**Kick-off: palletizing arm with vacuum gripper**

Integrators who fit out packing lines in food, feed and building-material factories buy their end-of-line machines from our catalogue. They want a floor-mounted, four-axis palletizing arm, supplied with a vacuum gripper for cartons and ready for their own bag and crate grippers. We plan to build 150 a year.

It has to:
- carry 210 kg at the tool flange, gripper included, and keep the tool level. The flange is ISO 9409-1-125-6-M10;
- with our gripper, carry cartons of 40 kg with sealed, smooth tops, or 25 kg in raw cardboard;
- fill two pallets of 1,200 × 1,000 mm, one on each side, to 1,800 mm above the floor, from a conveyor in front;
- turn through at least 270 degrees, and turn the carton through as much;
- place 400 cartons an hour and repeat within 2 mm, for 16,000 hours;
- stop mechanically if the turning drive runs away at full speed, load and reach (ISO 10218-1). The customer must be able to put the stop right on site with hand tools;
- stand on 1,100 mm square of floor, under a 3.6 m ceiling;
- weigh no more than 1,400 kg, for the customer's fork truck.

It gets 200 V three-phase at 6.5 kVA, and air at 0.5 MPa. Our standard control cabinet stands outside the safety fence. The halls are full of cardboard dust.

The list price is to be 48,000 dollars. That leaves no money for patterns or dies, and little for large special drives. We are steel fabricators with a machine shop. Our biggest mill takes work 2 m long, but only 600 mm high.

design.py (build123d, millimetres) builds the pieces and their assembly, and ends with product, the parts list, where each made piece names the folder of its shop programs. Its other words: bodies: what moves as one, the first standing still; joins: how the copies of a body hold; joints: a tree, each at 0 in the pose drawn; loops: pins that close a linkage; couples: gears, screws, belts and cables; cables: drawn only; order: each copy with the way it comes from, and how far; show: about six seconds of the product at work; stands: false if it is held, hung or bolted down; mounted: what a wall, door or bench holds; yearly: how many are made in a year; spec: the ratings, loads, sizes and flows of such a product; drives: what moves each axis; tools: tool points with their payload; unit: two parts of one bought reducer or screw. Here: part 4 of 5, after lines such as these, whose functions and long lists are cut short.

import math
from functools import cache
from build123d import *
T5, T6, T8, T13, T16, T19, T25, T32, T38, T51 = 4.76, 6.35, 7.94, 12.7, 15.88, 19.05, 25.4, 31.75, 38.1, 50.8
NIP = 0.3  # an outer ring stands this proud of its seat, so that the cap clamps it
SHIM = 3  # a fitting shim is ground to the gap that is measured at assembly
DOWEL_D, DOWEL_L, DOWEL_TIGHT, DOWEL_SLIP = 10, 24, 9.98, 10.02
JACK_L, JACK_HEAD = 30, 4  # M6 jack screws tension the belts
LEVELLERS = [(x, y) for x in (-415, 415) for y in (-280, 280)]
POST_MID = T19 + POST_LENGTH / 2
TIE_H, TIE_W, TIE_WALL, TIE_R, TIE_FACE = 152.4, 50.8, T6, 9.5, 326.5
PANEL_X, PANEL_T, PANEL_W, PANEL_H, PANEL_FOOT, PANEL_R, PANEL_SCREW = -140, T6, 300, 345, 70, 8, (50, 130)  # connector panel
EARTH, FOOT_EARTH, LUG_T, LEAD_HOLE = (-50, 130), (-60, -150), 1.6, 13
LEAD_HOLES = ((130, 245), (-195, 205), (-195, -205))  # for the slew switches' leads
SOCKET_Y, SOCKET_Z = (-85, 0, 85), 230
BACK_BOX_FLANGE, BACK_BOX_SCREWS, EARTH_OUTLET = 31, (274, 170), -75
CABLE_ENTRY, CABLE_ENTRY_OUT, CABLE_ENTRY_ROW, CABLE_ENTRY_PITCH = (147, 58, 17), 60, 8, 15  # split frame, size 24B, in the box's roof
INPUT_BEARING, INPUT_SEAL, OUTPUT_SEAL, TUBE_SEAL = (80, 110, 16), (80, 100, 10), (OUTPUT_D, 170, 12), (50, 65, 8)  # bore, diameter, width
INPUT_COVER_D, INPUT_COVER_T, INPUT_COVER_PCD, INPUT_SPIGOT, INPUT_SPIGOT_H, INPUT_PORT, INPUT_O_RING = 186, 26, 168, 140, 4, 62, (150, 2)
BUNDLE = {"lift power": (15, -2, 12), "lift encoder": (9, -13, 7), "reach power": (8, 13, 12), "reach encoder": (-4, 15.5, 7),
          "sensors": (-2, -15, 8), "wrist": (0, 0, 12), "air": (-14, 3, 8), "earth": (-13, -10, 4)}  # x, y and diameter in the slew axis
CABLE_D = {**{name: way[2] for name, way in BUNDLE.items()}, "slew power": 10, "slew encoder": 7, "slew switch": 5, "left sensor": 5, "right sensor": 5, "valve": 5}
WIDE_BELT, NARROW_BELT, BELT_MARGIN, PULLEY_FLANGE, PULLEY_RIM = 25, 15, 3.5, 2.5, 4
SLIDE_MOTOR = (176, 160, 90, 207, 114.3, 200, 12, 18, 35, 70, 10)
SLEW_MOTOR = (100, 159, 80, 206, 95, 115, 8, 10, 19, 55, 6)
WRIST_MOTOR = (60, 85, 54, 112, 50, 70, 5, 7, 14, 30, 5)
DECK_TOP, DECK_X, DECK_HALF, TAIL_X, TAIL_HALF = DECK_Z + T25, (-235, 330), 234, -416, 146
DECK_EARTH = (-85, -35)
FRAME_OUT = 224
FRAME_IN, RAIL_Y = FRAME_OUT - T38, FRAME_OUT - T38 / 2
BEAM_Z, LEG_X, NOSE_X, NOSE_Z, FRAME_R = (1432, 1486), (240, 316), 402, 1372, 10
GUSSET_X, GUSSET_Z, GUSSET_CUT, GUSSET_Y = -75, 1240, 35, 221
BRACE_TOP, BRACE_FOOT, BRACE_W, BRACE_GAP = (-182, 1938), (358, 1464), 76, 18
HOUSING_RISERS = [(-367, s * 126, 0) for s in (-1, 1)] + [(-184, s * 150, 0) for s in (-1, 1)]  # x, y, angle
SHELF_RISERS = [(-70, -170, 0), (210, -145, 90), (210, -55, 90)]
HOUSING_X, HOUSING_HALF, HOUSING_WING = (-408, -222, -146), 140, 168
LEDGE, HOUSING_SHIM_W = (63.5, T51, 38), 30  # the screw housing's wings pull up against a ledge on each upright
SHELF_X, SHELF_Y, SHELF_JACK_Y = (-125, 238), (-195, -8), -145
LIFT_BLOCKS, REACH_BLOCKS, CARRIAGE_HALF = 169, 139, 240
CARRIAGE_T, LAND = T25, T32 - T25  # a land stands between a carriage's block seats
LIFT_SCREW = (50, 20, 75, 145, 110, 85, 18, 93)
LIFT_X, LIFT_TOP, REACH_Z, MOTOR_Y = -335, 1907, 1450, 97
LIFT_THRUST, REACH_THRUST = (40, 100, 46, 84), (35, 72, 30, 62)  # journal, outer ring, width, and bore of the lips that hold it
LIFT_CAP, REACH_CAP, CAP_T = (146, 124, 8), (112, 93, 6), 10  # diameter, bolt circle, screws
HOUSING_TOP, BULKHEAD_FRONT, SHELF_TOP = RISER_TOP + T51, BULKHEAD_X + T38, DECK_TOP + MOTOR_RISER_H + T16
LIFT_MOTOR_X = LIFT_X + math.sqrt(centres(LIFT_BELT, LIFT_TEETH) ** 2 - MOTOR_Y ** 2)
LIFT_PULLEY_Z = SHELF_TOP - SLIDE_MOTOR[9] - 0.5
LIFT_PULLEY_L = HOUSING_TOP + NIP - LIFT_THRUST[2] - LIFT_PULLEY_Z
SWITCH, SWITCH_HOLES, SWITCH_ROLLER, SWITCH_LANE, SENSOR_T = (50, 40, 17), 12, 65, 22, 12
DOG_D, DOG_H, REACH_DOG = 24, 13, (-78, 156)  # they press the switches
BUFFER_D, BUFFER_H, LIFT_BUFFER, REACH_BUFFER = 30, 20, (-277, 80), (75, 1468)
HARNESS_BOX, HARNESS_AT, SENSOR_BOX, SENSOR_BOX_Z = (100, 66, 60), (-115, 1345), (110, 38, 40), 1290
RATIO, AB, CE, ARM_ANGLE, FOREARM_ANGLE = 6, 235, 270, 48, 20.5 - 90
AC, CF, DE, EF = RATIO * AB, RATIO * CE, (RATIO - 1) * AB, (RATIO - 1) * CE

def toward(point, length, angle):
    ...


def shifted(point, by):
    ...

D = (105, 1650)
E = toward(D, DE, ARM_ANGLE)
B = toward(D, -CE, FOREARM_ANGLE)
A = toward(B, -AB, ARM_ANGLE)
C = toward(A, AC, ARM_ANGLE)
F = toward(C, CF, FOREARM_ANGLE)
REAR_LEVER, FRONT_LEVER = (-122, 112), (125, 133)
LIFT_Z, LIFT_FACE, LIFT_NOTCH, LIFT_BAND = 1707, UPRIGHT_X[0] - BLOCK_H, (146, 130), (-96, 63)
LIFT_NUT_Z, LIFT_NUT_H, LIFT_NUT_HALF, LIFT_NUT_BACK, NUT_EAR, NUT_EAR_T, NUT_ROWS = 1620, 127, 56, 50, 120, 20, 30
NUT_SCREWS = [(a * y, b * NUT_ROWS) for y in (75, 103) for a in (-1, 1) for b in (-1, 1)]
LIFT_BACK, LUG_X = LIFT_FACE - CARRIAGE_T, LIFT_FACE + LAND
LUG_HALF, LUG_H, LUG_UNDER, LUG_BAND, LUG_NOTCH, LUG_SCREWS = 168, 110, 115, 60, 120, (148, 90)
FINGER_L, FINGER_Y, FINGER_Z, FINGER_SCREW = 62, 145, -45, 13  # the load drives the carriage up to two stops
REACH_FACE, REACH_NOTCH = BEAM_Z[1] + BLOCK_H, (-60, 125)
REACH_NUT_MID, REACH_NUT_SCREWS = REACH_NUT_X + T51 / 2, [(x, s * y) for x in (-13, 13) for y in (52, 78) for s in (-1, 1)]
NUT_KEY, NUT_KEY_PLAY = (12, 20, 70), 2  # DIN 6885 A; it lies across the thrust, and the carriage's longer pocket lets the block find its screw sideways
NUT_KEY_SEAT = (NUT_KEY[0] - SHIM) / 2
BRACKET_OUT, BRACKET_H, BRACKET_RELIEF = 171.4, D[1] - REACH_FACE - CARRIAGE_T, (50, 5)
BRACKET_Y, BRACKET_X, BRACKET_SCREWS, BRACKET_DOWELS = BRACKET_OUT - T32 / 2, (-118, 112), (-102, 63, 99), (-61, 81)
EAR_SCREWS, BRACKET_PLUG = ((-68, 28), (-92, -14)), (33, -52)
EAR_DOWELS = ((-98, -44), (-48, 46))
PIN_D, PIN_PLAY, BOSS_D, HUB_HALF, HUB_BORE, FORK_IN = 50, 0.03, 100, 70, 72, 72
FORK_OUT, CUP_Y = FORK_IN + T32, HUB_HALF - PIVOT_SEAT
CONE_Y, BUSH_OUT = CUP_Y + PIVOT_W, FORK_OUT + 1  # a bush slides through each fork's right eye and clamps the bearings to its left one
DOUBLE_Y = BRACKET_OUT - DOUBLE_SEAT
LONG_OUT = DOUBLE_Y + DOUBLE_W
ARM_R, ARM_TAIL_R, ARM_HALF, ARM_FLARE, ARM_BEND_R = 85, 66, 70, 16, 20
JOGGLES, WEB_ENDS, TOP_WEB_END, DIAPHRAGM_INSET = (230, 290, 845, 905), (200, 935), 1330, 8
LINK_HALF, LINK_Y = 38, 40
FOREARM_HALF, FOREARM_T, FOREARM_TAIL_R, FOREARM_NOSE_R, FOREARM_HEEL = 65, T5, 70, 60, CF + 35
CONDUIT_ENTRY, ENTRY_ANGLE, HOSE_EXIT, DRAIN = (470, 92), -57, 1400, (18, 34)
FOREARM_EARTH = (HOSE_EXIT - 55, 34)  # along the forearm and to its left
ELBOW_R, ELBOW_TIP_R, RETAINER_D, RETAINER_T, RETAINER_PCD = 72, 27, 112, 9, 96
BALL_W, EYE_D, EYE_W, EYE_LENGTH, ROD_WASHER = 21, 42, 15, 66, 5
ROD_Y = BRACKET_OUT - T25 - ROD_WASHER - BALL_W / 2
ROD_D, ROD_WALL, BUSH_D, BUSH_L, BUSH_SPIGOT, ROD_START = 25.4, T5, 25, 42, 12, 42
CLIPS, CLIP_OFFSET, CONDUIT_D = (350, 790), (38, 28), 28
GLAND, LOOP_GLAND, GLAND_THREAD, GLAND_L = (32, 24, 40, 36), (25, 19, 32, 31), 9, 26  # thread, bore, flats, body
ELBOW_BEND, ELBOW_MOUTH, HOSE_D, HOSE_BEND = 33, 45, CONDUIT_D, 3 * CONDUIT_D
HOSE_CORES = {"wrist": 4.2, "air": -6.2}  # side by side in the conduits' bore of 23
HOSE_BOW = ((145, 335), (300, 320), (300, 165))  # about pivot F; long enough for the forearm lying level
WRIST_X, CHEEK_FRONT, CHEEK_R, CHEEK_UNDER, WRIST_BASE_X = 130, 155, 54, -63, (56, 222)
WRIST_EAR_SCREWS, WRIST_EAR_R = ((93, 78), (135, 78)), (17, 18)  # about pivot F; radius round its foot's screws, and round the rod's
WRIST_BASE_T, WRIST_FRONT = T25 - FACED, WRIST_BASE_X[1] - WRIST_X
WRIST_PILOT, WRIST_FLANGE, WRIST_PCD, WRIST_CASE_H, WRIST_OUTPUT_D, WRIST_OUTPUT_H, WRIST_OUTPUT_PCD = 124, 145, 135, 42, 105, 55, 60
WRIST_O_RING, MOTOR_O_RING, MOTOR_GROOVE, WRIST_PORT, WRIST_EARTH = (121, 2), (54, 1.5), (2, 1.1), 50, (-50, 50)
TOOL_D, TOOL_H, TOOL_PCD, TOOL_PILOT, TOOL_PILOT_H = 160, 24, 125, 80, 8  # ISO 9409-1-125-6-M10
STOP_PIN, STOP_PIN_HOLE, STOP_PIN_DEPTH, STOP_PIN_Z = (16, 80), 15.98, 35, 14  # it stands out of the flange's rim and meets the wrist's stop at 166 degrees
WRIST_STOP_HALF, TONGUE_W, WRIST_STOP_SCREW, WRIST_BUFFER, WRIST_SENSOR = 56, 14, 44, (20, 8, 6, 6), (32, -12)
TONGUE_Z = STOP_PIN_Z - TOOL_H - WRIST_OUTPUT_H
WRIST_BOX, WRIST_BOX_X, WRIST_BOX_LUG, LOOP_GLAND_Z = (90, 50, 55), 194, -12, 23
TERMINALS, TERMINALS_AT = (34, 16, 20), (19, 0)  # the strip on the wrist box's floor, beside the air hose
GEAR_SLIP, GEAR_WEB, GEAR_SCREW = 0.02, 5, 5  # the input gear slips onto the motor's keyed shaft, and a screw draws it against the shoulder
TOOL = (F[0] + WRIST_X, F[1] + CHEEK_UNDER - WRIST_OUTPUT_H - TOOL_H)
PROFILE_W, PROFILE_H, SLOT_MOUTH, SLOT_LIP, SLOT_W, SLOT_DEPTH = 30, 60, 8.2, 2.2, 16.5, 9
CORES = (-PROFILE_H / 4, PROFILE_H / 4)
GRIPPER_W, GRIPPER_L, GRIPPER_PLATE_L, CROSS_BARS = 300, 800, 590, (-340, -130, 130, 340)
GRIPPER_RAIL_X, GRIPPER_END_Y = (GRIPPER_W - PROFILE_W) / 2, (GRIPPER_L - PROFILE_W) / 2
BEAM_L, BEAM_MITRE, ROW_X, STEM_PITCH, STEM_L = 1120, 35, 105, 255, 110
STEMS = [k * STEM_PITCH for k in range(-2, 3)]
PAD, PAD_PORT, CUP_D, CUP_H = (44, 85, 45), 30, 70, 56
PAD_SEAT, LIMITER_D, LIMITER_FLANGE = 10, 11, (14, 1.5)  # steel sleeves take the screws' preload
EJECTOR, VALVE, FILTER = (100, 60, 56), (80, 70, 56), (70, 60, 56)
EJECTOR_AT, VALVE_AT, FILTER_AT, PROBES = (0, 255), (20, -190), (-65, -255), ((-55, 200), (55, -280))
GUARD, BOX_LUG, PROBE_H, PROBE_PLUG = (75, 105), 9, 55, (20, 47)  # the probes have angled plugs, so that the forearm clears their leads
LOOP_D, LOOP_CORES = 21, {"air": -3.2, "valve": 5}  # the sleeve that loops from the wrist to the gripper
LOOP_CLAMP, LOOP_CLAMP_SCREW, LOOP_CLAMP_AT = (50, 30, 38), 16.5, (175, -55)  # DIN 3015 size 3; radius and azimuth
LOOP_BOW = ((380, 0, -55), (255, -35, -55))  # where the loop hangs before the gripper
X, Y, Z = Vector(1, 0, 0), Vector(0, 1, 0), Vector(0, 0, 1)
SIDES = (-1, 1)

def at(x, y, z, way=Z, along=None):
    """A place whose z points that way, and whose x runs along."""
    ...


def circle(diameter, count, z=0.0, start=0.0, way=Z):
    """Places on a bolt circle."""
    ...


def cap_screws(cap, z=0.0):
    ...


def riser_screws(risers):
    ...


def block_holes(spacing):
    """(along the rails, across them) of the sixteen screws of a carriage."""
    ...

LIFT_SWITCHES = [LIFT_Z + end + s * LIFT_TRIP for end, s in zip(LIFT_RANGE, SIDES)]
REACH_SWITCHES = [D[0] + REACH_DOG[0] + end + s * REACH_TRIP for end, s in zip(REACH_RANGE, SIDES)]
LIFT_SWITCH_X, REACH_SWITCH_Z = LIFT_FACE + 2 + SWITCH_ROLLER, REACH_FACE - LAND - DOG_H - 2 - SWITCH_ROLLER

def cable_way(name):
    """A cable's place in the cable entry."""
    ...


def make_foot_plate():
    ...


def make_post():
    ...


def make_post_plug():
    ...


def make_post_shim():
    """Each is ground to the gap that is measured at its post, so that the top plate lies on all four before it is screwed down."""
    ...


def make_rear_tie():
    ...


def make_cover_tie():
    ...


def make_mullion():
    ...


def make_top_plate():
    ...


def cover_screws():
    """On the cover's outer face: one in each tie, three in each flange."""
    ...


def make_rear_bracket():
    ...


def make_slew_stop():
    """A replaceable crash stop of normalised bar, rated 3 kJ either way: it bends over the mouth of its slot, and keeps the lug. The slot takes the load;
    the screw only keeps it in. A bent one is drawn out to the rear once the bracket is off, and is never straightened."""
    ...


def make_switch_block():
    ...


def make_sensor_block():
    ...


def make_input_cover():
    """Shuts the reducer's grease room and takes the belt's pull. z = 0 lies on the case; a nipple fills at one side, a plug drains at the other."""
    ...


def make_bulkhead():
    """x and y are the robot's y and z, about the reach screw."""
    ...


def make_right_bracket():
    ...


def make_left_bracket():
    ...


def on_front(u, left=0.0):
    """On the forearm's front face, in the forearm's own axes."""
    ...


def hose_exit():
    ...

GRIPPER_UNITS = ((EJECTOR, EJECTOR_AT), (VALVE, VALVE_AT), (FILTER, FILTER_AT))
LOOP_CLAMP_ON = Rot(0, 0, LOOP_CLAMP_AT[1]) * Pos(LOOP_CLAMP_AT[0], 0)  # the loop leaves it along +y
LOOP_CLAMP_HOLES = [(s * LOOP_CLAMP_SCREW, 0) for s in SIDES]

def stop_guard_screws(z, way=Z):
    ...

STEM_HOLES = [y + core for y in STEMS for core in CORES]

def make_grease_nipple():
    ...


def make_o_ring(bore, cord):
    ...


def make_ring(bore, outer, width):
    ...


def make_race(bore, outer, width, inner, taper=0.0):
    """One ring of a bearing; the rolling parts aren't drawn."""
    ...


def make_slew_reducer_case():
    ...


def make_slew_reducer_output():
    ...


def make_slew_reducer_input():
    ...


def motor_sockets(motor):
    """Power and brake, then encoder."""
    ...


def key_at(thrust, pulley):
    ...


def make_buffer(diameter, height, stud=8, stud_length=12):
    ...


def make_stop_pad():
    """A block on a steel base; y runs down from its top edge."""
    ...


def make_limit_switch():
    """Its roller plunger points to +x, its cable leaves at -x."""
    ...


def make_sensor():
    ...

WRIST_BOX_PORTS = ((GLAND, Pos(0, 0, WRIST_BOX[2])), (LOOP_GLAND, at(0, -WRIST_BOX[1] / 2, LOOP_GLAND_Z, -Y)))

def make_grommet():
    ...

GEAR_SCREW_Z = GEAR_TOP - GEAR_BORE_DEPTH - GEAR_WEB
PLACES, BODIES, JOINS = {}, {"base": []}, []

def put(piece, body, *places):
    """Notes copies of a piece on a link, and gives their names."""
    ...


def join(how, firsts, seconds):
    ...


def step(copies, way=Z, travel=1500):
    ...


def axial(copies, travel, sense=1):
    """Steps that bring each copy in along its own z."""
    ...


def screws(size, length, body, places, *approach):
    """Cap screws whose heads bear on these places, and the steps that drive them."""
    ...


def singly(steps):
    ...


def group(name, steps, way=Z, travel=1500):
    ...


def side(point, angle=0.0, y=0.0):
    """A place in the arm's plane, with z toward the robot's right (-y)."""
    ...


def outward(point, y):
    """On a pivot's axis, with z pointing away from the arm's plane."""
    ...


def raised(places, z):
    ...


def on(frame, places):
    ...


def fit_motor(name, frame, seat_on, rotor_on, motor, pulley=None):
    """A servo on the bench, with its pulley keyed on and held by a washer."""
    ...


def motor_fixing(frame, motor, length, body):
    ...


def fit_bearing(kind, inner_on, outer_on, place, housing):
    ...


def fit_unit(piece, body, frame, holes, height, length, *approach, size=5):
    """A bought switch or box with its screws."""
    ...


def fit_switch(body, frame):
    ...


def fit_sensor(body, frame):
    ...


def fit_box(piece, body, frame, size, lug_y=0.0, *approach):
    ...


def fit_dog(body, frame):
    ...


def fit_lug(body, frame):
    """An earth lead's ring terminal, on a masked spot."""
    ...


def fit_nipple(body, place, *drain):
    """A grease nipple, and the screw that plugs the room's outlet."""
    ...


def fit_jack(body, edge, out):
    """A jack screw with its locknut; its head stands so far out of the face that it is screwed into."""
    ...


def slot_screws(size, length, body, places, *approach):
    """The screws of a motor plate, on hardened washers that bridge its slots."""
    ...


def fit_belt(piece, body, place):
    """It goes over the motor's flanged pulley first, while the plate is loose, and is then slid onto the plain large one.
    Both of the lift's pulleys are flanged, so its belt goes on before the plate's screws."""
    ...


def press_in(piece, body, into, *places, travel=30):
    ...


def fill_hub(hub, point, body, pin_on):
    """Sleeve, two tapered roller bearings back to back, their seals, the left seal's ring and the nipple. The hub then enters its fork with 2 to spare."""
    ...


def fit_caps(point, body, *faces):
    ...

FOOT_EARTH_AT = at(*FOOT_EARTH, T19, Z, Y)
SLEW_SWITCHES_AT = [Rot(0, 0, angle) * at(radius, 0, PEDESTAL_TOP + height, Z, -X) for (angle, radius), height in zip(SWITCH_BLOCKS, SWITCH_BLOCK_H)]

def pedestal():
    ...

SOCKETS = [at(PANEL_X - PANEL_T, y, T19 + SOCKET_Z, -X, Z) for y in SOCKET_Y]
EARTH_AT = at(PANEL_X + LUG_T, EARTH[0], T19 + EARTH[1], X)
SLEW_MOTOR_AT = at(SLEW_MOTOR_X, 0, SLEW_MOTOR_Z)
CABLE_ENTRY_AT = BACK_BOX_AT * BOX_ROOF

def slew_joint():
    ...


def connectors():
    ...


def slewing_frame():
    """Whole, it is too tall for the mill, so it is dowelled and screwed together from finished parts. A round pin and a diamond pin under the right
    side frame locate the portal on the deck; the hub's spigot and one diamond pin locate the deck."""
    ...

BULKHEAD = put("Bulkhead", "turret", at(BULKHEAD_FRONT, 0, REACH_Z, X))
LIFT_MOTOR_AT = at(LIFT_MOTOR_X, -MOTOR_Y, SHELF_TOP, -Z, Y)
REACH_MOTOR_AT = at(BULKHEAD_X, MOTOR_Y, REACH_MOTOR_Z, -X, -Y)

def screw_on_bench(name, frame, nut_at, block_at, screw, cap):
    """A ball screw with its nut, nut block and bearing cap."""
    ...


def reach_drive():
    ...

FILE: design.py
def lift_drive():
    """The screw housing is shimmed to its ledges and tightened last, once the carriage has been run from end to end."""
    frame, nut_at = Pos(LIFT_X, 0, HOUSING_TOP + NIP), at(LIFT_X, 0, LIFT_NUT_Z, Z, -Y)
    housing = put("Screw housing", "turret", Pos(LIFT_X, 0, HOUSING_TOP))
    bench = screw_on_bench("Lift", frame, nut_at, nut_at, LIFT_SCREW, "Lift bearing cap")
    bearing = frame * Pos(0, 0, -LIFT_THRUST[2])
    bench += [step(put("Lift bearing inner ring", "lift screw", bearing) + put("Lift bearing outer ring", "turret", bearing), -Z, 200)]
    bench += axial(put("Lift key", "lift screw", frame * key_at(LIFT_THRUST, LIFT_PULLEY_L)), 20) + [step(housing, -Z, 200)]
    bench += singly(screws(8, 25, "turret", on(frame, cap_screws(LIFT_CAP, CAP_T))))
    bench += [step(put("Lift pulley", "lift screw", Pos(LIFT_X, 0, LIFT_PULLEY_Z)), -Z, 100), *axial(put("Locknut M40", "lift screw", at(LIFT_X, 0, LIFT_PULLEY_Z, -Z)), 50)]
    bench += axial(put("Long buffer", "turret", *[Pos(LIFT_BUFFER[0], s * LIFT_BUFFER[1], HOUSING_TOP) for s in SIDES]), 20)
    steps = [{"group": "lift screw", "steps": bench}, {"put": ["@lift screw"], "path": [[0, 0, 1], [-600, 0, 0]]}]
    bench = fit_motor("Slide motor", LIFT_MOTOR_AT, "turret", "lift motor", SLIDE_MOTOR, "Motor pulley")
    bench += [step(put("Lift motor plate", "turret", Pos(LIFT_MOTOR_X, -MOTOR_Y, SHELF_TOP)), -Z, 200), *motor_fixing(LIFT_MOTOR_AT, SLIDE_MOTOR, 30, "turret")]
    bench += fit_jack("turret", at(SHELF_X[0], SHELF_JACK_Y, SHELF_TOP - T16 / 2, -X), SHELF_X[0] - HOUSING_X[2] - JACK_HEAD)
    steps += [{"group": "lift motor", "steps": bench}, {"put": ["@lift motor"], "path": [[0, 0, 1], [0, -500, 0]]}]
    steps += fit_belt("Lift belt", "turret", at(LIFT_MOTOR_X, -MOTOR_Y, LIFT_PULLEY_Z + BELT_MARGIN, Z, Vector(LIFT_X - LIFT_MOTOR_X, MOTOR_Y, 0).normalized()))
    steps += [step(put("Housing shim", "turret", *[Pos(x, y, HOUSING_TOP) for x, y, _ in HOUSING_RISERS[2:]]), -X, 100)]
    steps += screws(12, 70, "turret", [Pos(x, y, HOUSING_TOP) for x, y in riser_screws(HOUSING_RISERS[:2])])
    steps += screws(12, 110, "turret", [Pos(x, y, HOUSING_TOP + SHIM + LEDGE[2]) for x, y in riser_screws(HOUSING_RISERS[2:])])
    rear, front = ([Pos(x, y, SHELF_TOP) for x, y in riser_screws(risers)] for risers in (SHELF_RISERS[:1], SHELF_RISERS[1:]))
    return steps + slot_screws(12, 40, "turret", rear) + slot_screws(12, 40, "turret", front, (0, 0, 44), (500, 0, 0))


def lift_carriage():
    """The rear arm is pinned to it on the bench, and both are lowered in together."""
    body, frame = "lift carriage", at(LIFT_FACE, 0, LIFT_Z, -X, -Y)
    plate, hub = put("Lug plate", body, at(LUG_X, 0, A[1], X)), put("Hub", body, side(A, 90))
    arms = put("Lug arm", body, *[side(A, y=s * LINK_Y) for s in SIDES])
    join("weld", arms, plate + hub)
    lug = [{"group": "lug weldment", "steps": [step(plate), step(arms, X, 200), step(hub, X, 200)]}, step(["@lug weldment"])]
    dowels = press_in("Dowel", body, plate, *[at(LUG_X + DOWEL_L / 2, s * LUG_SCREWS[0], A[1], -X) for s in SIDES])
    bench = lug + fill_hub(hub, A, body, "rear arm") + dowels + [step(put("Lift carriage", body, frame), -X, 200)]
    bench += screws(16, 50, body, [at(LIFT_BACK, a * LUG_SCREWS[0], A[1] + b * LUG_SCREWS[1], -X) for a in SIDES for b in SIDES])
    bench += fit_dog(body, at(LIFT_FACE - CARRIAGE_T / 2, CARRIAGE_HALF, LIFT_Z, Y))
    bench += group("rear arm", upper_arm("rear arm", A, "Rear arm side", AB, "Top web"), X, 500) + fit_pin(A, "rear arm")
    steps = group("lift carriage", bench)
    steps += screws(8, 25, body, [frame * Pos(across, along, CARRIAGE_T - 9) for along, across in block_holes(LIFT_BLOCKS)])
    fingers = [at(LUG_X + T19, s * FINGER_Y, A[1] + FINGER_Z, X) for s in SIDES]
    steps += [{"put": put("Stop finger", body, *fingers), "path": [[95, 0, 0], [0, 0, 1400]]}]
    steps += singly(screws(12, 80, body, [finger * Pos(0, s * FINGER_SCREW, FINGER_L) for finger in fingers for s in SIDES]))
    ears = LIFT_BACK - NUT_EAR_T
    return steps + screws(12, 40, body, [at(ears, y, LIFT_NUT_Z + LIFT_NUT_H / 2 + z, -X) for y, z in NUT_SCREWS])


BRACKETS = put("Right bracket", "reach carriage", side(D, y=-BRACKET_OUT)) + put("Left bracket", "reach carriage", at(D[0], BRACKET_OUT, D[1], Y, -X))


def reach_carriage():
    body, frame = "reach carriage", Pos(D[0], 0, REACH_FACE)
    plate = put("Reach carriage", body, frame)
    bench = [step(plate), *press_in("Dowel", body, plate, *[frame * Pos(x, s * BRACKET_Y, CARRIAGE_T - DOWEL_L / 2) for x in BRACKET_DOWELS for s in SIDES]), step(BRACKETS, Z, 200)]
    bench += screws(12, 40, body, [frame * at(x, s * BRACKET_Y, 13 - LAND, -Z) for x in BRACKET_SCREWS for s in SIDES])
    bench += screws(6, 8, body, [outward(shifted(D, BRACKET_PLUG), BRACKET_OUT)]) + fit_dog(body, frame * at(*REACH_DOG, -LAND, -Z))
    steps = axial(put("Nut key", body, frame * at(REACH_NUT_MID, 0, NUT_KEY_SEAT - LAND - NUT_KEY[0], Z, Y)), 60)
    steps += axial(put("Nut shim", body, frame * Pos(REACH_NUT_MID, 0, -LAND)), 60) + group("reach carriage", bench)
    steps += screws(8, 25, body, [frame * Pos(x, y, CARRIAGE_T - 9) for x, y in block_holes(REACH_BLOCKS)])
    return steps + screws(12, 40, body, [frame * Pos(REACH_NUT_MID + x, y, CARRIAGE_T - 13) for x, y in REACH_NUT_SCREWS])


HARNESS_BOX_AT = at(HARNESS_AT[0], GUSSET_Y - T13, HARNESS_AT[1], -Y, Z)
SENSOR_BOX_AT = at(LEG_X[1], -RAIL_Y, SENSOR_BOX_Z, X, Z)
REACH_SWITCHES_AT = [at(x, FRAME_IN, REACH_SWITCH_Z, -Y, Z) for x in REACH_SWITCHES]
LIFT_SWITCHES_AT = [at(LIFT_SWITCH_X, FRAME_OUT, z, Y, -X) for z in LIFT_SWITCHES]
REACH_SENSOR_AT = at(REACH_SWITCHES[1], -FRAME_IN, REACH_SWITCH_Z, Y, Z)
LIFT_SENSOR_AT = at(LIFT_SWITCH_X, -FRAME_IN, LIFT_SWITCHES[0], Y, -X)


def frame_switches():
    steps = fit_box("Harness box", "turret", HARNESS_BOX_AT, HARNESS_BOX, 0, (0, -80, 0), (-700, 0, 0)) + fit_box("Sensor box", "turret", SENSOR_BOX_AT, SENSOR_BOX)
    for frame in REACH_SWITCHES_AT:
        steps += fit_switch("turret", frame)
    return steps + fit_sensor("turret", REACH_SENSOR_AT) + fit_sensor("turret", LIFT_SENSOR_AT)


def upper_arm(body, point, piece, shift, top_web):
    """A welded box with a fork at each end."""
    frame, flips = side(point, ARM_ANGLE), (Location(), Rot(180, 0, 0))
    sides = put(piece, body, *[frame * flip * Pos(0, 0, ARM_HALF - T8) for flip in flips])
    webs = put("Arm web", body, frame * Pos(shift, 0) * Rot(90, 0, 0) * Pos(0, 0, ARM_R - T5)) + put(top_web, body, frame * Rot(-90, 0, 0) * Pos(0, 0, ARM_R - T5))
    ends = put("Diaphragm", body, *[frame * at(u + shift - s * DIAPHRAGM_INSET, 0, 0, X) for u, s in zip(WEB_ENDS, SIDES)])
    join("weld", webs + ends, sides)
    steps = [step(sides[1:]), step(webs, -Y, 300), step(ends, -Y, 300), step(sides[:1], -Y, 300)]
    for plate, flip, way, boss in zip(sides, flips, (-Y, Y), ("Bush boss", "Fork boss")):
        bosses = put(boss, body, *[frame * flip * Pos(u, 0, FORK_IN) for u in sorted({0, shift, shift + DE})])
        join("weld", bosses, [plate])
        steps.append(step(bosses, way, 100))
    return steps


def link():
    hubs = put("Hub", "link", side(B, FOREARM_ANGLE), side(D, FOREARM_ANGLE + 180))
    plates = put("Link plate", "link", *[side(B, FOREARM_ANGLE, s * LINK_Y) for s in SIDES])
    join("weld", plates, hubs)
    along = side(B, FOREARM_ANGLE).x_axis.direction
    steps = group("link weldment", [step(hubs[:1]), step(plates, along, 100), step(hubs[1:], along, 100)])
    return steps + fill_hub(hubs[:1], B, "link", "rear arm") + fill_hub(hubs[1:], D, "link", "front arm")


FOREARM_AT = side(C, FOREARM_ANGLE)
ENTRY_AT = FOREARM_AT * at(*CONDUIT_ENTRY, -FOREARM_HALF, -Z, Vector(*toward((0, 0), 1, ENTRY_ANGLE)))
EXIT_AT = FOREARM_AT * hose_exit()
FOREARM_EARTH_AT = FOREARM_AT * on_front(*FOREARM_EARTH)


def forearm():
    body, rake = "forearm", math.degrees(math.atan2(FOREARM_TAIL_R - FOREARM_NOSE_R, FOREARM_HEEL))
    sides = put("Forearm left side", body, FOREARM_AT * Pos(0, 0, -FOREARM_HALF)) + put("Forearm right side", body, FOREARM_AT * Pos(0, 0, FOREARM_HALF - FOREARM_T))
    webs = put("Forearm front", body, FOREARM_AT) + put("Forearm back", body, FOREARM_AT * Pos(0, -FOREARM_TAIL_R) * Rot(0, 0, rake) * Rot(-90, 0, 0))
    hubs = put("Hub", body, side(C, FOREARM_ANGLE + 180), side(E, FOREARM_ANGLE - 90), side(F, FOREARM_ANGLE))
    join("weld", webs + hubs, sides)
    steps = group("forearm weldment", [step(sides[:1]), step(webs, -Y, 300), step(sides[1:], -Y, 300), step(hubs, -Y, 300)])
    for hub, point, pin_on in zip(hubs, (C, E, F), ("rear arm", "front arm", "wrist")):
        steps += fill_hub([hub], point, body, pin_on)
    return steps + axial(put("Conduit elbow", body, ENTRY_AT) + put("Hose gland", body, EXIT_AT), 20) + fit_lug(body, FOREARM_EARTH_AT)


def push_pin(piece, point, body):
    """The pin goes in from the left, and its bush from the right."""
    return axial(put(piece, body, at(point[0], 0, point[1], Y)), 500) + axial(put("Pivot bush", body, outward(point, -CONE_Y)), 100)

def fit_pin(point, body):
    return push_pin("Pivot pin", point, body) + fit_caps(point, body, -BUSH_OUT, FORK_OUT)


WRIST_AT = Pos(TOOL[0], 0, F[1] + CHEEK_UNDER)
WRIST_MOTOR_AT = WRIST_AT * at(0, 0, WRIST_BASE_T, -Z)
WRIST_BOX_AT = WRIST_AT * at(WRIST_BOX_X - WRIST_X, 0, WRIST_BASE_T, Z, Y)
HOSE_INLET_AT, LOOP_OUTLET_AT = (WRIST_BOX_AT * port for _, port in WRIST_BOX_PORTS)
WRIST_STOP_AT = WRIST_AT * at(WRIST_FRONT, 0, 0, X)
WRIST_SENSOR_AT = WRIST_AT * at(WRIST_FRONT + T19, *WRIST_SENSOR, X, -Z)  # it looks down at the stop pin
WRIST_EARTH_AT = WRIST_AT * Pos(*WRIST_EARTH, WRIST_BASE_T)
TOOL_AT = Pos(TOOL[0], 0, TOOL[1])


def wrist():
    body = "wrist"
    base, cheeks = put("Wrist base", body, WRIST_AT), put("Bush cheek", body, side(F, y=-FORK_IN)) + put("Wrist cheek", body, side(F, y=FORK_OUT))
    join("weld", cheeks, base)
    steps = group("wrist weldment", [step(base), step(cheeks[:1], -Y, 100), step(cheeks[1:], Y, 100)])
    bench = [step(put("Wrist reducer case", body, WRIST_AT) + put("Wrist reducer output", "gripper", WRIST_AT))]
    bench += [{"put": put("Wrist O-ring", body, WRIST_AT * Pos(0, 0, 3.35)), "in_place": "opened"}]  # stretched over the pilot into its groove
    steps += group("wrist reducer", bench, -Z, 100) + screws(6, 30, body, on(WRIST_AT, circle(WRIST_PCD, 8, -20, 22.5, -Z)))
    steps += axial(put("Motor O-ring", body, WRIST_AT * Pos(0, 0, WRIST_BASE_T - MOTOR_GROOVE[1] / 2)), 20) + fit_lug(body, WRIST_EARTH_AT)
    steps += fit_nipple(body, *[WRIST_AT * Pos(0, s * WRIST_PORT, WRIST_BASE_T) for s in SIDES[::-1]])
    bench = fit_motor("Wrist motor", WRIST_MOTOR_AT, body, "wrist motor", WRIST_MOTOR) + axial(put("Wrist input gear", "wrist motor", WRIST_AT), 40, -1)
    bench += screws(GEAR_SCREW, 16, "wrist motor", [WRIST_AT * at(0, 0, GEAR_SCREW_Z, -Z)], (0, 0, -45))
    steps += group("wrist motor", bench, Z, 300) + motor_fixing(WRIST_MOTOR_AT, WRIST_MOTOR, 16, body)
    flange = put("Tool flange", "gripper", TOOL_AT)
    bench = [step(flange), *press_in("Dowel", "gripper", flange, TOOL_AT * at(TOOL_PCD / 2, 0, DOWEL_L / 2, -Z))]
    bench += press_in("Stop pin", "gripper", flange, TOOL_AT * at(STOP_PIN_DEPTH - TOOL_D / 2, 0, STOP_PIN_Z, -X), travel=60)
    steps += group("tool flange", bench, -Z, 100) + screws(8, 25, "gripper", on(TOOL_AT, circle(WRIST_OUTPUT_PCD, 8, TOOL_PILOT_H + 9, way=-Z)))
    steps += fit_unit("Wrist stop", body, WRIST_STOP_AT, [(s * WRIST_STOP_SCREW, WRIST_BASE_T / 2) for s in SIDES], T19, 35, size=10)
    steps += axial(put("Wrist buffer", body, *[WRIST_STOP_AT * at(s * TONGUE_W / 2, TONGUE_Z, T19 / 2, X * s) for s in SIDES]), 12)
    steps += fit_box("Wrist box", body, WRIST_BOX_AT, WRIST_BOX, WRIST_BOX_LUG) + fit_sensor(body, WRIST_SENSOR_AT)
    steps += axial(put("Hose gland", body, HOSE_INLET_AT) + put("Loop gland", body, LOOP_OUTLET_AT), 20)
    return steps + screws(16, 25, body, [outward(shifted(F, FRONT_LEVER), -FORK_OUT)])  # plugs the thread for a rod on the right


REAR_ROD_AT = side(shifted(D, REAR_LEVER), ARM_ANGLE, ROD_Y)
CLIPS_AT = [REAR_ROD_AT * at(u, 0, 0, -X, Y) for u in CLIPS]


def rod(body, frame, length, ball_on, clips=()):
    ends = [frame, frame * Pos(length, 0) * Rot(0, 0, 180)]
    tube = put(body.capitalize(), body, frame * at(ROD_START + BUSH_L, 0, 0, X))
    bushes = put("Rod bush", body, *[end * at(ROD_START + BUSH_L, 0, 0, -X) for end in ends])
    join("weld", bushes, tube)
    steps = group(f"{body} weldment", [step(tube), *axial(bushes, 30)])
    for place in clips:
        clip = put("Conduit clip", body, place)
        join("clamp", clip, tube)
        steps += axial(clip, length, -1)
    steps += axial(put("Nut M16", body, *[end * at(ROD_START, 0, 0, -X) for end in ends]), 20)
    return steps + [step(put("Rod eye", body, end) + put("Rod ball", holder, end), -end.x_axis.direction, 60) for end, holder in zip(ends, ball_on)]


def levelling():
    plate_at, anchor, lever = at(E[0], BRACKET_OUT, E[1], Y, -X), shifted(D, REAR_LEVER), shifted(F, FRONT_LEVER)
    plate = put("Elbow plate", "elbow plate", plate_at)
    bench = [step(plate), step(fit_bearing("Double bearing", "front arm", "elbow plate", outward(E, DOUBLE_Y), plate), Y, 50), *axial(put("Retainer", "elbow plate", plate_at * Pos(0, 0, NIP)), 30)]
    bench += screws(6, 20, "elbow plate", on(plate_at, circle(RETAINER_PCD, 8, NIP + RETAINER_T)))
    steps = [step(put("Outer sleeve", "front arm", outward(E, FORK_OUT)), Y, 200), *group("elbow plate", bench, Y, 300), *fit_caps(E, "front arm", -BUSH_OUT, LONG_OUT)]
    steps += screws(12, 25, "reach carriage", [outward(shifted(D, p), -BRACKET_OUT) for p in EAR_SCREWS])  # plug the threads for an ear on the right
    steps += [step(put("Wrist spacer", "wrist", outward(lever, FORK_OUT)), Y, 60)]
    tips = [shifted(E, p) for p in (REAR_LEVER, FRONT_LEVER)]
    steps += [step(put("Rod washer", "elbow plate", *[outward(p, ROD_Y + BALL_W / 2) for p in tips]), Z, 100)]
    bench = rod("rear rod", REAR_ROD_AT, DE, ("reach carriage", "elbow plate"), CLIPS_AT)
    bench += axial(put("Hexagon bolt", "reach carriage", at(anchor[0], ROD_Y - BALL_W / 2, anchor[1], -Y)), 100)  # its flat head clears pivot A
    bench += axial(put("Ear spacer", "reach carriage", outward(anchor, ROD_Y + BALL_W / 2)), 100)
    steps += [{"group": "rear rod", "steps": bench}, {"put": ["@rear rod"], "path": [[-55, 0, 55], [0, 0, 600]]}]
    steps += press_in("Dowel", "reach carriage", BRACKETS[1:], *[outward(shifted(D, p), BRACKET_OUT - DOWEL_L / 2) for p in EAR_DOWELS])
    steps += [step(put("Rod ear", "reach carriage", side(D, y=BRACKET_OUT + T13)), Y, 300)]
    steps += screws(12, 40, "reach carriage", [outward(shifted(D, p), BRACKET_OUT + T13) for p in EAR_SCREWS])
    steps += group("front rod", rod("front rod", side(shifted(E, FRONT_LEVER), FOREARM_ANGLE, ROD_Y), EF, ("elbow plate", "wrist")), X, 600)
    nuts = put("Stop nut", "elbow plate", *[at(x, ROD_Y - BALL_W / 2, z, -Y) for x, z in tips])
    steps += [step(nuts[:1], -X, 1200), step(nuts[1:], X, 300)]  # held in a spanner while their screws go in
    steps += screws(16, 75, "elbow plate", [outward(p, BRACKET_OUT) for p in tips])
    face = ROD_Y + BALL_W / 2 + T13
    steps += [step(put("Wrist ear", "wrist", side(F, y=face)), Y, 300)]
    steps += screws(16, 75, "wrist", [outward(p, face) for p in (lever, *[shifted(F, q) for q in WRIST_EAR_SCREWS])])
    return steps + axial(put("Stop nut", "reach carriage", outward(anchor, BRACKET_OUT + T13)), 28)


def arm():
    steps = group("front arm", upper_arm("front arm", D, "Front arm side", 0, "Arm web")) + group("link", link(), -side(B, FOREARM_ANGLE).x_axis.direction, 800)
    steps += axial(put("Carriage bush", "front arm", outward(D, -CONE_Y)) + put("Outer sleeve", "front arm", outward(D, FORK_OUT)), 200)
    for s, bracket in zip(SIDES, BRACKETS):
        steps += [step(fit_bearing("Double bearing", "front arm", "reach carriage", outward(D, s * DOUBLE_Y), [bracket]), Y * s, 50)]
    steps += [step(put("Carriage pin", "front arm", side(D)), -Y, 600), *fit_caps(D, "front arm", -LONG_OUT, LONG_OUT)]
    steps += lift_carriage() + fit_pin(B, "rear arm") + group("forearm", forearm(), X) + fit_pin(C, "rear arm")
    steps += push_pin("Elbow pin", E, "front arm")
    return steps + group("wrist", wrist(), X, 500) + fit_pin(F, "wrist") + levelling()


def braces():
    ends = [outward(point, s * FRAME_OUT) for point in (BRACE_TOP, BRACE_FOOT) for s in SIDES]
    slope = math.degrees(math.atan2(BRACE_FOOT[1] - BRACE_TOP[1], BRACE_FOOT[0] - BRACE_TOP[0]))
    bars = put("Brace", "turret", side(BRACE_TOP, slope, -FRAME_OUT - BRACE_GAP), side(BRACE_TOP, slope, FRAME_OUT + BRACE_GAP + T13))
    steps = [move for frame in LIFT_SWITCHES_AT for move in fit_switch("turret", frame)]
    steps += axial(put("Brace spacer", "turret", *ends), 50) + [step([bar], Y * s, 100) for bar, s in zip(bars, SIDES)]
    return steps + screws(16, 65, "turret", raised(ends, BRACE_GAP + T13))


RAIL_Z, BAR_Z, BEAM_MID = (-T13 - (k + 0.5) * PROFILE_H for k in range(3))
SOLE_Z = BEAM_MID - PROFILE_H / 2 - STEM_L - PAD[2]
CUP_PADS = [TOOL_AT * Pos(a * ROW_X, b * STEM_PITCH, SOLE_Z) * Rot(0, 0, 90 + 90 * a) for a in SIDES for b in SIDES]


def gripper():
    body, half = "gripper", PROFILE_H / 2
    steps = []
    for s in SIDES:
        x = s * ROW_X
        pads = [TOOL_AT * Pos(x, y, SOLE_Z) * Rot(0, 0, 90 + 90 * s) for y in STEMS]
        row = [step(put("Gripper beam", body, TOOL_AT * at(x, 0, BEAM_MID, Y, -X))), step(put("Stem", body, *raised(pads, PAD[2] + STEM_L / 2)), -Z, 100)]
        row += screws(8, 70, body, [TOOL_AT * Pos(x, y, BEAM_MID + half - SLOT_DEPTH) for y in STEM_HOLES])
        blocks = put("Pad block", body, *pads)
        row += [step(blocks, -Z, 100)]
        for block, pad in zip(blocks[1::2], pads[1::2]):
            inserts = put("Insert", body, pad * at(0, 0, 0, -Z), pad * at(PAD[0] / 2, 0, PAD_PORT, X))
            join("press", inserts, [block])  # they are melted in
            row += axial(inserts, 20)
        row += [step(put("Compression limiter", body, *[pad * Pos(0, core, PAD_SEAT) for pad in pads for core in CORES]), -Z, 60)]
        row += screws(8, 55, body, [pad * at(0, core, PAD_SEAT - LIMITER_FLANGE[1], -Z) for pad in pads for core in CORES])
        row += [step(put("Suction cup", body, *pads[1::2]), -Z, 50), *axial(put("Hose fitting", body, *[pad * at(PAD[0] / 2, 0, PAD_PORT, X) for pad in pads[1::2]]), 20)]
        steps += group(f"stem row {s:+}", row, -Z, 200)
    bench = [step(put("Gripper rail", body, TOOL_AT * at(-GRIPPER_RAIL_X, 0, RAIL_Z, Y, -X)))]
    bench += [step(put("Gripper end", body, *[TOOL_AT * at(0, s * GRIPPER_END_Y, RAIL_Z, X) for s in SIDES]), X, 100)]
    bench += [step(put("Gripper rail", body, TOOL_AT * at(GRIPPER_RAIL_X, 0, RAIL_Z, -Y, X)), X, 100)]
    bench += axial(put("Corner guard", body, TOOL_AT * at(-GRIPPER_W / 2, -GRIPPER_END_Y, RAIL_Z, -X, -Y)), 20)
    bench += screws(8, 50, body, [TOOL_AT * at(-GRIPPER_W / 2 - T5, -GRIPPER_END_Y, RAIL_Z + core, -X) for core in CORES])
    bench += screws(8, 40, body, [TOOL_AT * at(a * (GRIPPER_W / 2 - SLOT_DEPTH), b * GRIPPER_END_Y, RAIL_Z + core, X * a) for a, b in ((-1, 1), (1, -1), (1, 1)) for core in CORES])
    bench += [step(put("Cross bar", body, *[TOOL_AT * at(0, y, BAR_Z, X) for y in CROSS_BARS]), -Z, 100)]
    for s in SIDES:
        nuts = [TOOL_AT * at(s * x, y, BAR_Z + t * (half - SLOT_LIP), Z * t) for x, t in ((GRIPPER_RAIL_X, 1), (ROW_X, -1)) for y in CROSS_BARS]
        bench += [step(put("Slot nut", body, *nuts), X * s, 80)]
    plate = put("Gripper plate", body, TOOL_AT)
    top = [step(plate), *press_in("Centring ring", body, plate, TOOL_AT), *axial(put("Stop guard", body, TOOL_AT), 50), *screws(4, 25, body, on(TOOL_AT, stop_guard_screws(-T13, -Z)))]
    top += fit_unit("Loop clamp", body, TOOL_AT * LOOP_CLAMP_ON, LOOP_CLAMP_HOLES, LOOP_CLAMP[2], 50, size=6)
    bench += group("gripper plate", top, Z, 100) + screws(8, 80, body, [TOOL_AT * Pos(s * GRIPPER_RAIL_X, y, 0) for s in SIDES for y in CROSS_BARS[1:3]])
    washers = [TOOL_AT * Pos(s * GRIPPER_RAIL_X, y, -T13) for s in SIDES for y in CROSS_BARS[::3]]
    washers += [TOOL_AT * at(s * ROW_X, y, BEAM_MID - half, -Z) for s in SIDES for y in CROSS_BARS]
    bench += steps + axial(put("Washer M8", body, *washers), 10) + screws(8, 70, body, raised(washers, 1.6))
    for piece, (size, place) in zip(("Ejector", "Valve", "Filter"), GRIPPER_UNITS):
        bench += fit_box(piece, body, TOOL_AT * Pos(*place), size)
    bench += axial(put("Probe", body, *[TOOL_AT * Pos(*place) for place in PROBES]), 120)
    return group("gripper", bench, -Z, 300) + screws(10, 30, body, on(TOOL_AT, circle(TOOL_PCD, 6, -T13, 30, -Z)))


def covers():
    frames = [Rot(0, 0, angle) * at(TIE_FACE, 0, POST_MID, X) for angle in (-90, 0, 90)]
    return axial(put("Cover", "base", *frames), 200) + axial(put("Button screw", "base", *[frame * place for frame in frames for place in cover_screws()]), 12)


def levellers():
    return screws(20, 40, "base", [Pos(x, y, 40) for x, y in LEVELLERS])


ORDER = [*pedestal(), *slew_joint(), *connectors(), *slewing_frame(), *reach_drive(), *lift_drive(), *frame_switches(), *reach_carriage(),
         *arm(), *braces(), *gripper(), *covers(), *levellers()]


# Cables and hoses

def cable(diameter, *runs, finish="black rubber", radius=None):
    """Each run is a link and the corners of the way on it; the corners are rounded, as a rule to four diameters."""
    corners = [(body, Vector(point)) for body, *points in runs for point in points]
    legs = [b - a for (_, a), (_, b) in zip(corners, corners[1:])]
    room = [leg.length * (1 if k in (0, len(legs) - 1) else 0.5) for k, leg in enumerate(legs)]
    marks = [(*corners[0], legs[0])]
    for k, (body, corner) in enumerate(corners[1:-1]):
        before, after = legs[k].normalized(), legs[k + 1].normalized()
        cut = min((radius or 4 * diameter) * math.tan(math.radians(before.get_angle(after)) / 2), *room[k:k + 2])
        marks += [(body, corner - before * cut, before), (body, corner + after * cut, after)]
    marks.append((*corners[-1], legs[-1]))
    kept = [mark for mark, last in zip(marks, [None] + marks) if not last or (mark[1] - last[1]).length > 0.5]
    return {"d": diameter, "finish": finish, "through": [[body, [round(v, 2) for v in point], [round(v, 4) for v in way.normalized()]] for body, point, way in kept]}


def within(frame, *points):
    return [(frame * Pos(*point)).position for point in points]


def plug(port, length):
    """The last two corners of a cable that ends in a port."""
    return within(port, (0, 0, length), (0, 0, 0))


def from_socket(number, up, across, length):
    return plug(SOCKETS[number] * at(up, across, -20, -Z), length)[::-1]


def through_entry(name, number, up, across):
    """From a connector to a corner over the cable entry, which grips it."""
    way = CABLE_ENTRY_AT * Pos(*cable_way(name))
    below, above = within(way, (0, 0, -28), (0, 0, 70))
    return *from_socket(number, up, across, below.X - SOCKETS[number].position.X - 20), below, above


def riser(name, number, up, across, z):
    """Diameter and way from a connector through the slew axis to a corner over the deck. Between the cable entry and the hub's grip
    it bows and twists over 750 mm; these are torsion cables, for 360 degrees a metre."""
    x, y, diameter = BUNDLE[name]
    return diameter, ("base", *through_entry(name, number, up, across), (x + 35, y, 600)), ("turret", (x, y, 780), (x, y, 870), (x, y, 1000), (x, y, z))


def aside(runs, by):
    """The same way, so far to the left."""
    return [(body, *[Vector(point) + Y * by for point in points]) for body, *points in runs]


def spliced(*parts):
    """One cable from stretches that each begin where the last one ends."""
    return {**parts[0], "through": [mark for k, part in enumerate(parts) for mark in part["through"][k > 0:]]}


def looped(diameter, start, corners, end, **more):
    """A free loop between two links: it leaves its first clamp on the one, and its bow is given to the other."""
    loop = cable(diameter, (end, *corners), **more)
    loop["through"][0][0] = start
    return loop


def switch_lead(frame, length):
    return plug(frame * at(-SWITCH[0] / 2 - 13, 0, SWITCH[2] / 2, -X), length)[::-1]


def sensor_lead(frame, length):
    return plug(frame * at(-15, 0, SENSOR_T / 2, -X), length)[::-1]


def earth_lead(*runs):
    return cable(4, *runs, finish="#7fb83a plastic")


def to_lug(frame, length):
    return plug(frame * at(5, 0, LUG_T + 2, X), length)


def pedestal_cables():
    cables = []
    for k, (socket, diameter) in enumerate(zip(SOCKETS, (24, 16, 20))):  # to the controller
        y = 70 + 26 * k
        cables.append(cable(diameter, ("base", *within(socket, (0, 0, 92), (0, 0, 165)), (-455, y, 45), (-520, y + 25, diameter / 2), (-620, y + 60, diameter / 2))))
    for port, name, number in zip(on(SLEW_MOTOR_AT, motor_sockets(SLEW_MOTOR)), ("slew power", "slew encoder"), (0, 1)):
        cables.append(cable(CABLE_D[name], ("base", *through_entry(name, number, 30, 0), *plug(port, 120))))
    start, corner = from_socket(0, -32, 0, 25)
    cables.append(earth_lead(("base", start, corner, (corner.X, corner.Y, EARTH_AT.position.Z), *plug(EARTH_AT * Pos(0, 0, 6), 19))))
    start, corner = from_socket(0, -46, EARTH_OUTLET - SOCKET_Y[0], CABLE_ENTRY_OUT + PANEL_T - 20)
    cables.append(earth_lead(("base", start, corner, (corner.X, corner.Y, 70), *to_lug(FOOT_EARTH_AT, 30))))
    for k, (frame, (x, y), name, across) in enumerate(zip(SLEW_SWITCHES_AT, LEAD_HOLES, ("slew switch", "left sensor", "right sensor"), (0, 10, -10))):
        start, corner = (sensor_lead if k else switch_lead)(frame, 25)
        bow = Vector(corner.X, corner.Y + math.copysign(55, y), corner.Z)
        cables.append(cable(CABLE_D[name], ("base", start, corner, bow, (x, y, corner.Z), (x, y, 620), *through_entry(name, 1, 18, across)[::-1])))
    return cables


def frame_cables():
    lift, reach = on(LIFT_MOTOR_AT, motor_sockets(SLIDE_MOTOR)), on(REACH_MOTOR_AT, motor_sockets(SLIDE_MOTOR))
    cables = []
    for way, z, x, port, rise in ((("lift power", 0, 8, 0), 1176, 296, lift[1], 50), (("lift encoder", 1, 4, 8), 1163, 272, lift[0], 34)):
        corner, end = plug(port, rise)
        cables.append(cable(*riser(*way, z), ("turret", (x, 25 - (296 - x), z), (x, corner.Y, z), (x, corner.Y, corner.Z), corner, end)))
    for way, z, x, port in ((("reach power", 0, -16, 0), 1176, 255, reach[1]), (("reach encoder", 1, 4, -8), 1192, 235, reach[0])):
        corner, end = plug(port, x - port.position.X)
        cables.append(cable(*riser(*way, z), ("turret", (110, corner.Y, z), (x, corner.Y, z), corner, end)))
    cables.append(earth_lead(*riser("earth", 0, -32, 10, DECK_TOP + 8)[1:], ("turret", *to_lug(Pos(*DECK_EARTH, DECK_TOP), 20))))  # earths the frame across the slewing ring
    trunk = plug(SENSOR_BOX_AT * at(-SENSOR_BOX[0] / 2, 0, 24, -X), 47)
    cables.append(cable(*riser("sensors", 1, -16, 0, 1188), ("turret", (trunk[0].X, 0, 1188), *trunk)))
    for way, z, across, finish in ((("wrist", 2, 12, 0), 1190, -15, "black rubber"), (("air", 2, -16, 0), 1178, 12, "blue plastic")):
        ports = plug(HARNESS_BOX_AT * at(-HARNESS_BOX[0] / 2, across, 42, -X), HARNESS_AT[1] - HARNESS_BOX[0] / 2 - z)
        cables.append(cable(*riser(*way, z), ("turret", *ports), finish=finish, radius=48))
    sockets = [plug(SENSOR_BOX_AT * at(z, -SENSOR_BOX[1] / 2, 22, -Y), 24) for z in (0, 18, 36, -18)]
    start, corner = plug(HARNESS_BOX_AT * at(25, -HARNESS_BOX[1] / 2, 11, -Y), 35)[::-1]
    cables.append(cable(5, ("turret", start, corner, (-10, corner.Y, 1420), (205, corner.Y, 1420), (215, 165, 1272), (338, 165, 1272), sockets[3][1])))  # for the Harness box's three switches
    start, corner = switch_lead(REACH_SWITCHES_AT[1], 25)
    cables.append(cable(5, ("turret", start, corner, (338, corner.Y, corner.Z), (338, 100, SENSOR_BOX_Z), sockets[0][1])))
    start, corner = sensor_lead(REACH_SENSOR_AT, 40)
    cables.append(cable(5, ("turret", start, corner, (338, -150, corner.Z), (338, -150, SENSOR_BOX_Z + 18), sockets[1][1])))
    start, corner = sensor_lead(LIFT_SENSOR_AT, 22)
    cables.append(cable(5, ("turret", start, corner, (corner.X, corner.Y, 1424), (-60, -195, 1424), (160, -195, 1424), (215, -165, 1424), (338, -162, 1424), *sockets[2])))
    for k, frame in enumerate(LIFT_SWITCHES_AT):
        start, corner = switch_lead(frame, 20 + 6 * k)
        ports = plug(HARNESS_BOX_AT * at(-HARNESS_BOX[0] / 2, 24 - 6 * k, 18, -X), 80)
        cables.append(cable(5, ("turret", start, corner, (corner.X, corner.Y, ports[0].Z), *ports)))
    start, corner = switch_lead(REACH_SWITCHES_AT[0], 50)
    return cables + [cable(5, ("turret", start, corner, (HARNESS_AT[0] + HARNESS_BOX[1] / 2, corner.Y, corner.Z)))]


def hose_way():
    """From the forearm's gland to the wrist box's: 580 mm, where the ends are 430 apart at most."""
    return [*plug(EXIT_AT * Pos(0, 0, GLAND_L), 45)[::-1], *[Vector(F[0] + x, 0, F[1] + z) for x, z in HOSE_BOW], *plug(HOSE_INLET_AT * Pos(0, 0, GLAND_L), 65)]


def loop_way():
    """From the wrist box's gland through the gripper's clamp: 700 mm of it are free, which reach round the stop guard at both ends of the wrist's turn."""
    start, corner = plug(LOOP_OUTLET_AT * Pos(0, 0, GLAND_L), LOOP_BOW[0][0] - (WRIST_BOX_X - WRIST_X + WRIST_BOX[1] / 2 + GLAND_L))[::-1]
    return [start, corner, *within(TOOL_AT, *LOOP_BOW), *within(TOOL_AT * LOOP_CLAMP_ON, (0, 70, LOOP_CLAMP[2] / 2), (0, -LOOP_CLAMP[1] / 2, LOOP_CLAMP[2] / 2))]


def to_valve(name, start, **finish):
    """A core of the gripper's loop, from a place in the wrist box to the valve."""
    way, diameter = [point + Y * LOOP_CORES[name] for point in loop_way()], CABLE_D[name]
    corner = way[-1] + (way[-1] - way[-2]).normalized() * 23
    port = Vector(TOOL[0] + VALVE_AT[0] + VALVE[0] / 2, corner.Y, corner.Z)
    return spliced(cable(diameter, ("wrist", *start, way[0]), **finish), looped(diameter, "wrist", way, "gripper", radius=4 * LOOP_D), cable(diameter, ("gripper", way[-1], corner, port)))


def arm_cables():
    """The conduit and the grey hose, and inside them the wrist's hybrid cable and the air hose. The conduit slides in its clips and draws on
    its loop under the elbow; the grey hose is fast at both ends, and nothing slides in it. The conduit's free bows are given to the nearest link."""
    outlet = plug(HARNESS_BOX_AT * at(HARNESS_BOX[0] / 2, 0, 44, X), 60)[::-1]
    clips = within(CLIPS_AT[0], (*CLIP_OFFSET, 110), (*CLIP_OFFSET, 0)) + within(CLIPS_AT[1], (*CLIP_OFFSET, 130), (*CLIP_OFFSET, -125))
    conduit = [("turret", *outlet), ("reach carriage", (-72, 172, 1590), (-5, 214, 1690), (30, 214, 1800)), ("rear rod", *clips),
               ("front arm", (680, 150, 2320), (640, 130, 2090), (760, 120, 1925)), ("forearm", (1000, 100, 1935), *plug(ENTRY_AT * at(ELBOW_MOUTH, 0, ELBOW_BEND, X), 95))]
    cables = [cable(CONDUIT_D, *conduit), looped(HOSE_D, "forearm", hose_way(), "wrist", finish="light grey plastic", radius=HOSE_BEND)]
    for (name, by), finish in zip(HOSE_CORES.items(), ("black rubber", "blue plastic")):
        diameter, upper, lower = CABLE_D[name], aside(conduit, by), [point + Y * by for point in hose_way()]
        inside = ("forearm", upper[-1][-1], *within(ENTRY_AT, (-by, 0, ELBOW_BEND + by), (-by, 0, -FOREARM_HALF)), within(EXIT_AT, (0, 0, -70))[0] + Y * by, lower[0])
        if name == "air":
            end = to_valve(name, [lower[-1], *within(WRIST_BOX_AT, (LOOP_CORES[name], 0, LOOP_GLAND_Z))])
        else:
            end = cable(diameter, ("wrist", lower[-1], *within(WRIST_BOX_AT, (by, 0, GLAND_THREAD + TERMINALS[2]))))
        cables.append(spliced(cable(diameter, *upper, finish=finish, radius=4 * CONDUIT_D), cable(diameter, inside, radius=ELBOW_BEND + by),
                              looped(diameter, "forearm", lower, "wrist", radius=HOSE_BEND), end))
    return cables


def wrist_cables():
    cables = []
    for s, port in zip(SIDES, on(WRIST_MOTOR_AT, motor_sockets(WRIST_MOTOR))):
        corner, end = plug(port, 28 - 4 * s)
        start, = within(WRIST_BOX_AT, (-34 + 5 * s, 8 * s, WRIST_BOX[2]))
        cables.append(cable(5, ("wrist", start, (start.X, start.Y, corner.Z), corner, end)))
    start, corner = sensor_lead(WRIST_SENSOR_AT, 30)
    socket, = within(WRIST_BOX_AT, (WRIST_SENSOR[0], -WRIST_BOX[1] / 2, 46))
    cables.append(cable(3, ("wrist", start, (corner.X, corner.Y, socket.Z), socket)))
    cables.append(earth_lead(("wrist", *plug(WRIST_BOX_AT * at(38, WRIST_BOX[1] / 2, 24, Y), 45)[::-1], *to_lug(WRIST_EARTH_AT, 20))))
    tied = [point + Y * (HOSE_D + CABLE_D["earth"]) / 2 for point in hose_way()[1:-1]]  # the forearm's earth lead is tied along the grey hose
    start, corner = to_lug(FOREARM_EARTH_AT, HOSE_EXIT - FOREARM_EARTH[0] - 5)[::-1]
    leaves = (corner + tied[0]) / 2
    cables.append(spliced(earth_lead(("forearm", start, corner, leaves)),
                          looped(CABLE_D["earth"], "forearm", [leaves, *tied, *within(WRIST_BOX_AT, (FOREARM_EARTH[1], 0, WRIST_BOX[2]))], "wrist", radius=HOSE_BEND)))
    cables.append(looped(LOOP_D, "wrist", loop_way(), "gripper", radius=4 * LOOP_D))
    return cables + [to_valve("valve", within(WRIST_BOX_AT, (LOOP_CORES["valve"], -TERMINALS[1] / 2, LOOP_GLAND_Z)))]

def gripper_cables():
    def lead(diameter, *points, finish="black rubber"):
        return cable(diameter, ("gripper", *within(TOOL_AT, *points)), finish=finish)

    def round_guard(z):
        """From the valve's side to the ejector's, tied along the stop guard on the side that the loop leaves free."""
        return [(FILTER_AT[0], -165, z), (-142, -62, z), (-142, 62, z), (FILTER_AT[0], 165, z)]
    valve, rear = VALVE_AT[0] - VALVE[0] / 2, VALVE_AT[1] - VALVE[1] / 2
    ejector, intake, outlet = EJECTOR_AT[1] - EJECTOR[1] / 2, FILTER_AT[1] + FILTER[1] / 2, FILTER_AT[1] - FILTER[1] / 2
    left, right = [(x - PROBE_PLUG[0], y, PROBE_PLUG[1]) for x, y in PROBES]
    # Supply, blow-off and vacuum, then the leads of the vacuum switch and the carton sensors
    cables = [lead(8, (valve, -165, 8), *round_guard(8), (30, 165, 8), (30, ejector, 8), finish="blue plastic"),
              lead(8, (5, rear, 30), (5, FILTER_AT[1], 30), (FILTER_AT[0] + FILTER[0] / 2, FILTER_AT[1], 30), finish="blue plastic"),
              lead(8, (FILTER_AT[0], intake, 17), *round_guard(17), (0, 165, 17), (0, ejector, 17), finish="clear"),
              lead(4, (valve, -165, 24), *round_guard(24), (-30, 165, 24), (-30, ejector, 24)),
              lead(4, (valve, -165, 29), *round_guard(29)[:-1], (-110, *left[1:]), left),
              lead(4, right, (18, *right[1:]), (18, rear, PROBE_PLUG[1]))]
    for k, (a, b) in enumerate((a, b) for a in SIDES for b in SIDES):
        x, port, y, z = FILTER_AT[0] + 11 * k - 16, a * (ROW_X - PAD[0] / 2 - 18), b * STEM_PITCH, SOLE_Z + PAD_PORT
        drop = port - a * 32
        across = [(x, outlet - 30, BEAM_MID), (drop, y, BEAM_MID)] if b > 0 else [(x, outlet - 30, BAR_Z), (drop, y, z + 80)]
        cables.append(lead(8, (x, outlet, 30), (x, outlet - 30, 30), *across, (drop, y, z), (port, y, z), finish="clear"))
    return cables


CABLES = [*pedestal_cables(), *frame_cables(), *arm_cables(), *wrist_cables(), *gripper_cables()]

if __name__ == "__main__":
    assembly = Compound(children=[
        PLACES["Bulkhead"][0] * make_bulkhead(),  # Bulkhead-1
        PLACES["Right bracket"][0] * make_right_bracket(),  # Right bracket-1
        PLACES["Left bracket"][0] * make_left_bracket(),  # Left bracket-1
        PLACES["Foot plate"][0] * make_foot_plate(),  # Foot plate-1
        PLACES["Top plate"][0] * make_top_plate(),  # Top plate-1
        *[place * make_post() for place in PLACES["Post"]],  # Post
        *[place * make_post_plug() for place in PLACES["Post plug"]],  # Post plug
        *[place * make_post_shim() for place in PLACES["Post shim"]],  # Post shim
        *[place * make_cover_tie() for place in PLACES["Cover tie"]],  # Cover tie
        *[place * make_rear_tie() for place in PLACES["Rear tie"]],  # Rear tie
        PLACES["Mullion"][0] * make_mullion(),  # Mullion-1
        PLACES["Slew stop"][0] * make_slew_stop(),  # Slew stop-1
        PLACES["Switch block"][0] * make_switch_block(),  # Switch block-1
        *[place * make_sensor_block() for place in PLACES["Sensor block"]],  # Sensor block
        *[place * make_stop_pad() for place in PLACES["Block buffer"]],  # Block buffer
        *[place * make_buffer(BUFFER_D, BUFFER_H) for place in PLACES["Buffer"]],  # Buffer
        PLACES["Rear bracket"][0] * make_rear_bracket(),  # Rear bracket-1
        *[place * make_grommet() for place in PLACES["Grommet"]],  # Grommet
        *[place * make_limit_switch() for place in PLACES["Limit switch"]],  # Limit switch
        *[place * make_sensor() for place in PLACES["Home sensor"]],  # Home sensor
        PLACES["Slew reducer case"][0] * make_slew_reducer_case(),  # Slew reducer case-1
        PLACES["Slew reducer output"][0] * make_slew_reducer_output(),  # Slew reducer output-1
        PLACES["Slew reducer input"][0] * make_slew_reducer_input(),  # Slew reducer input-1
        PLACES["Input cover"][0] * make_input_cover(),  # Input cover-1
        PLACES["Input bearing inner ring"][0] * make_race(*INPUT_BEARING, inner=True),  # Input bearing inner ring-1
        PLACES["Input bearing outer ring"][0] * make_race(*INPUT_BEARING, inner=False),  # Input bearing outer ring-1
        PLACES["Input seal"][0] * make_ring(*INPUT_SEAL),  # Input seal-1
        PLACES["Output seal"][0] * make_ring(*OUTPUT_SEAL),  # Output seal-1
        PLACES["Tube seal"][0] * make_ring(*TUBE_SEAL),  # Tube seal-1
        PLACES["Cover O-ring"][0] * make_o_ring(*INPUT_O_RING),  # Cover O-ring-1
        *[place * make_grease_nipple() for place in PLACES["Grease nipple"]],  # Grease nipple
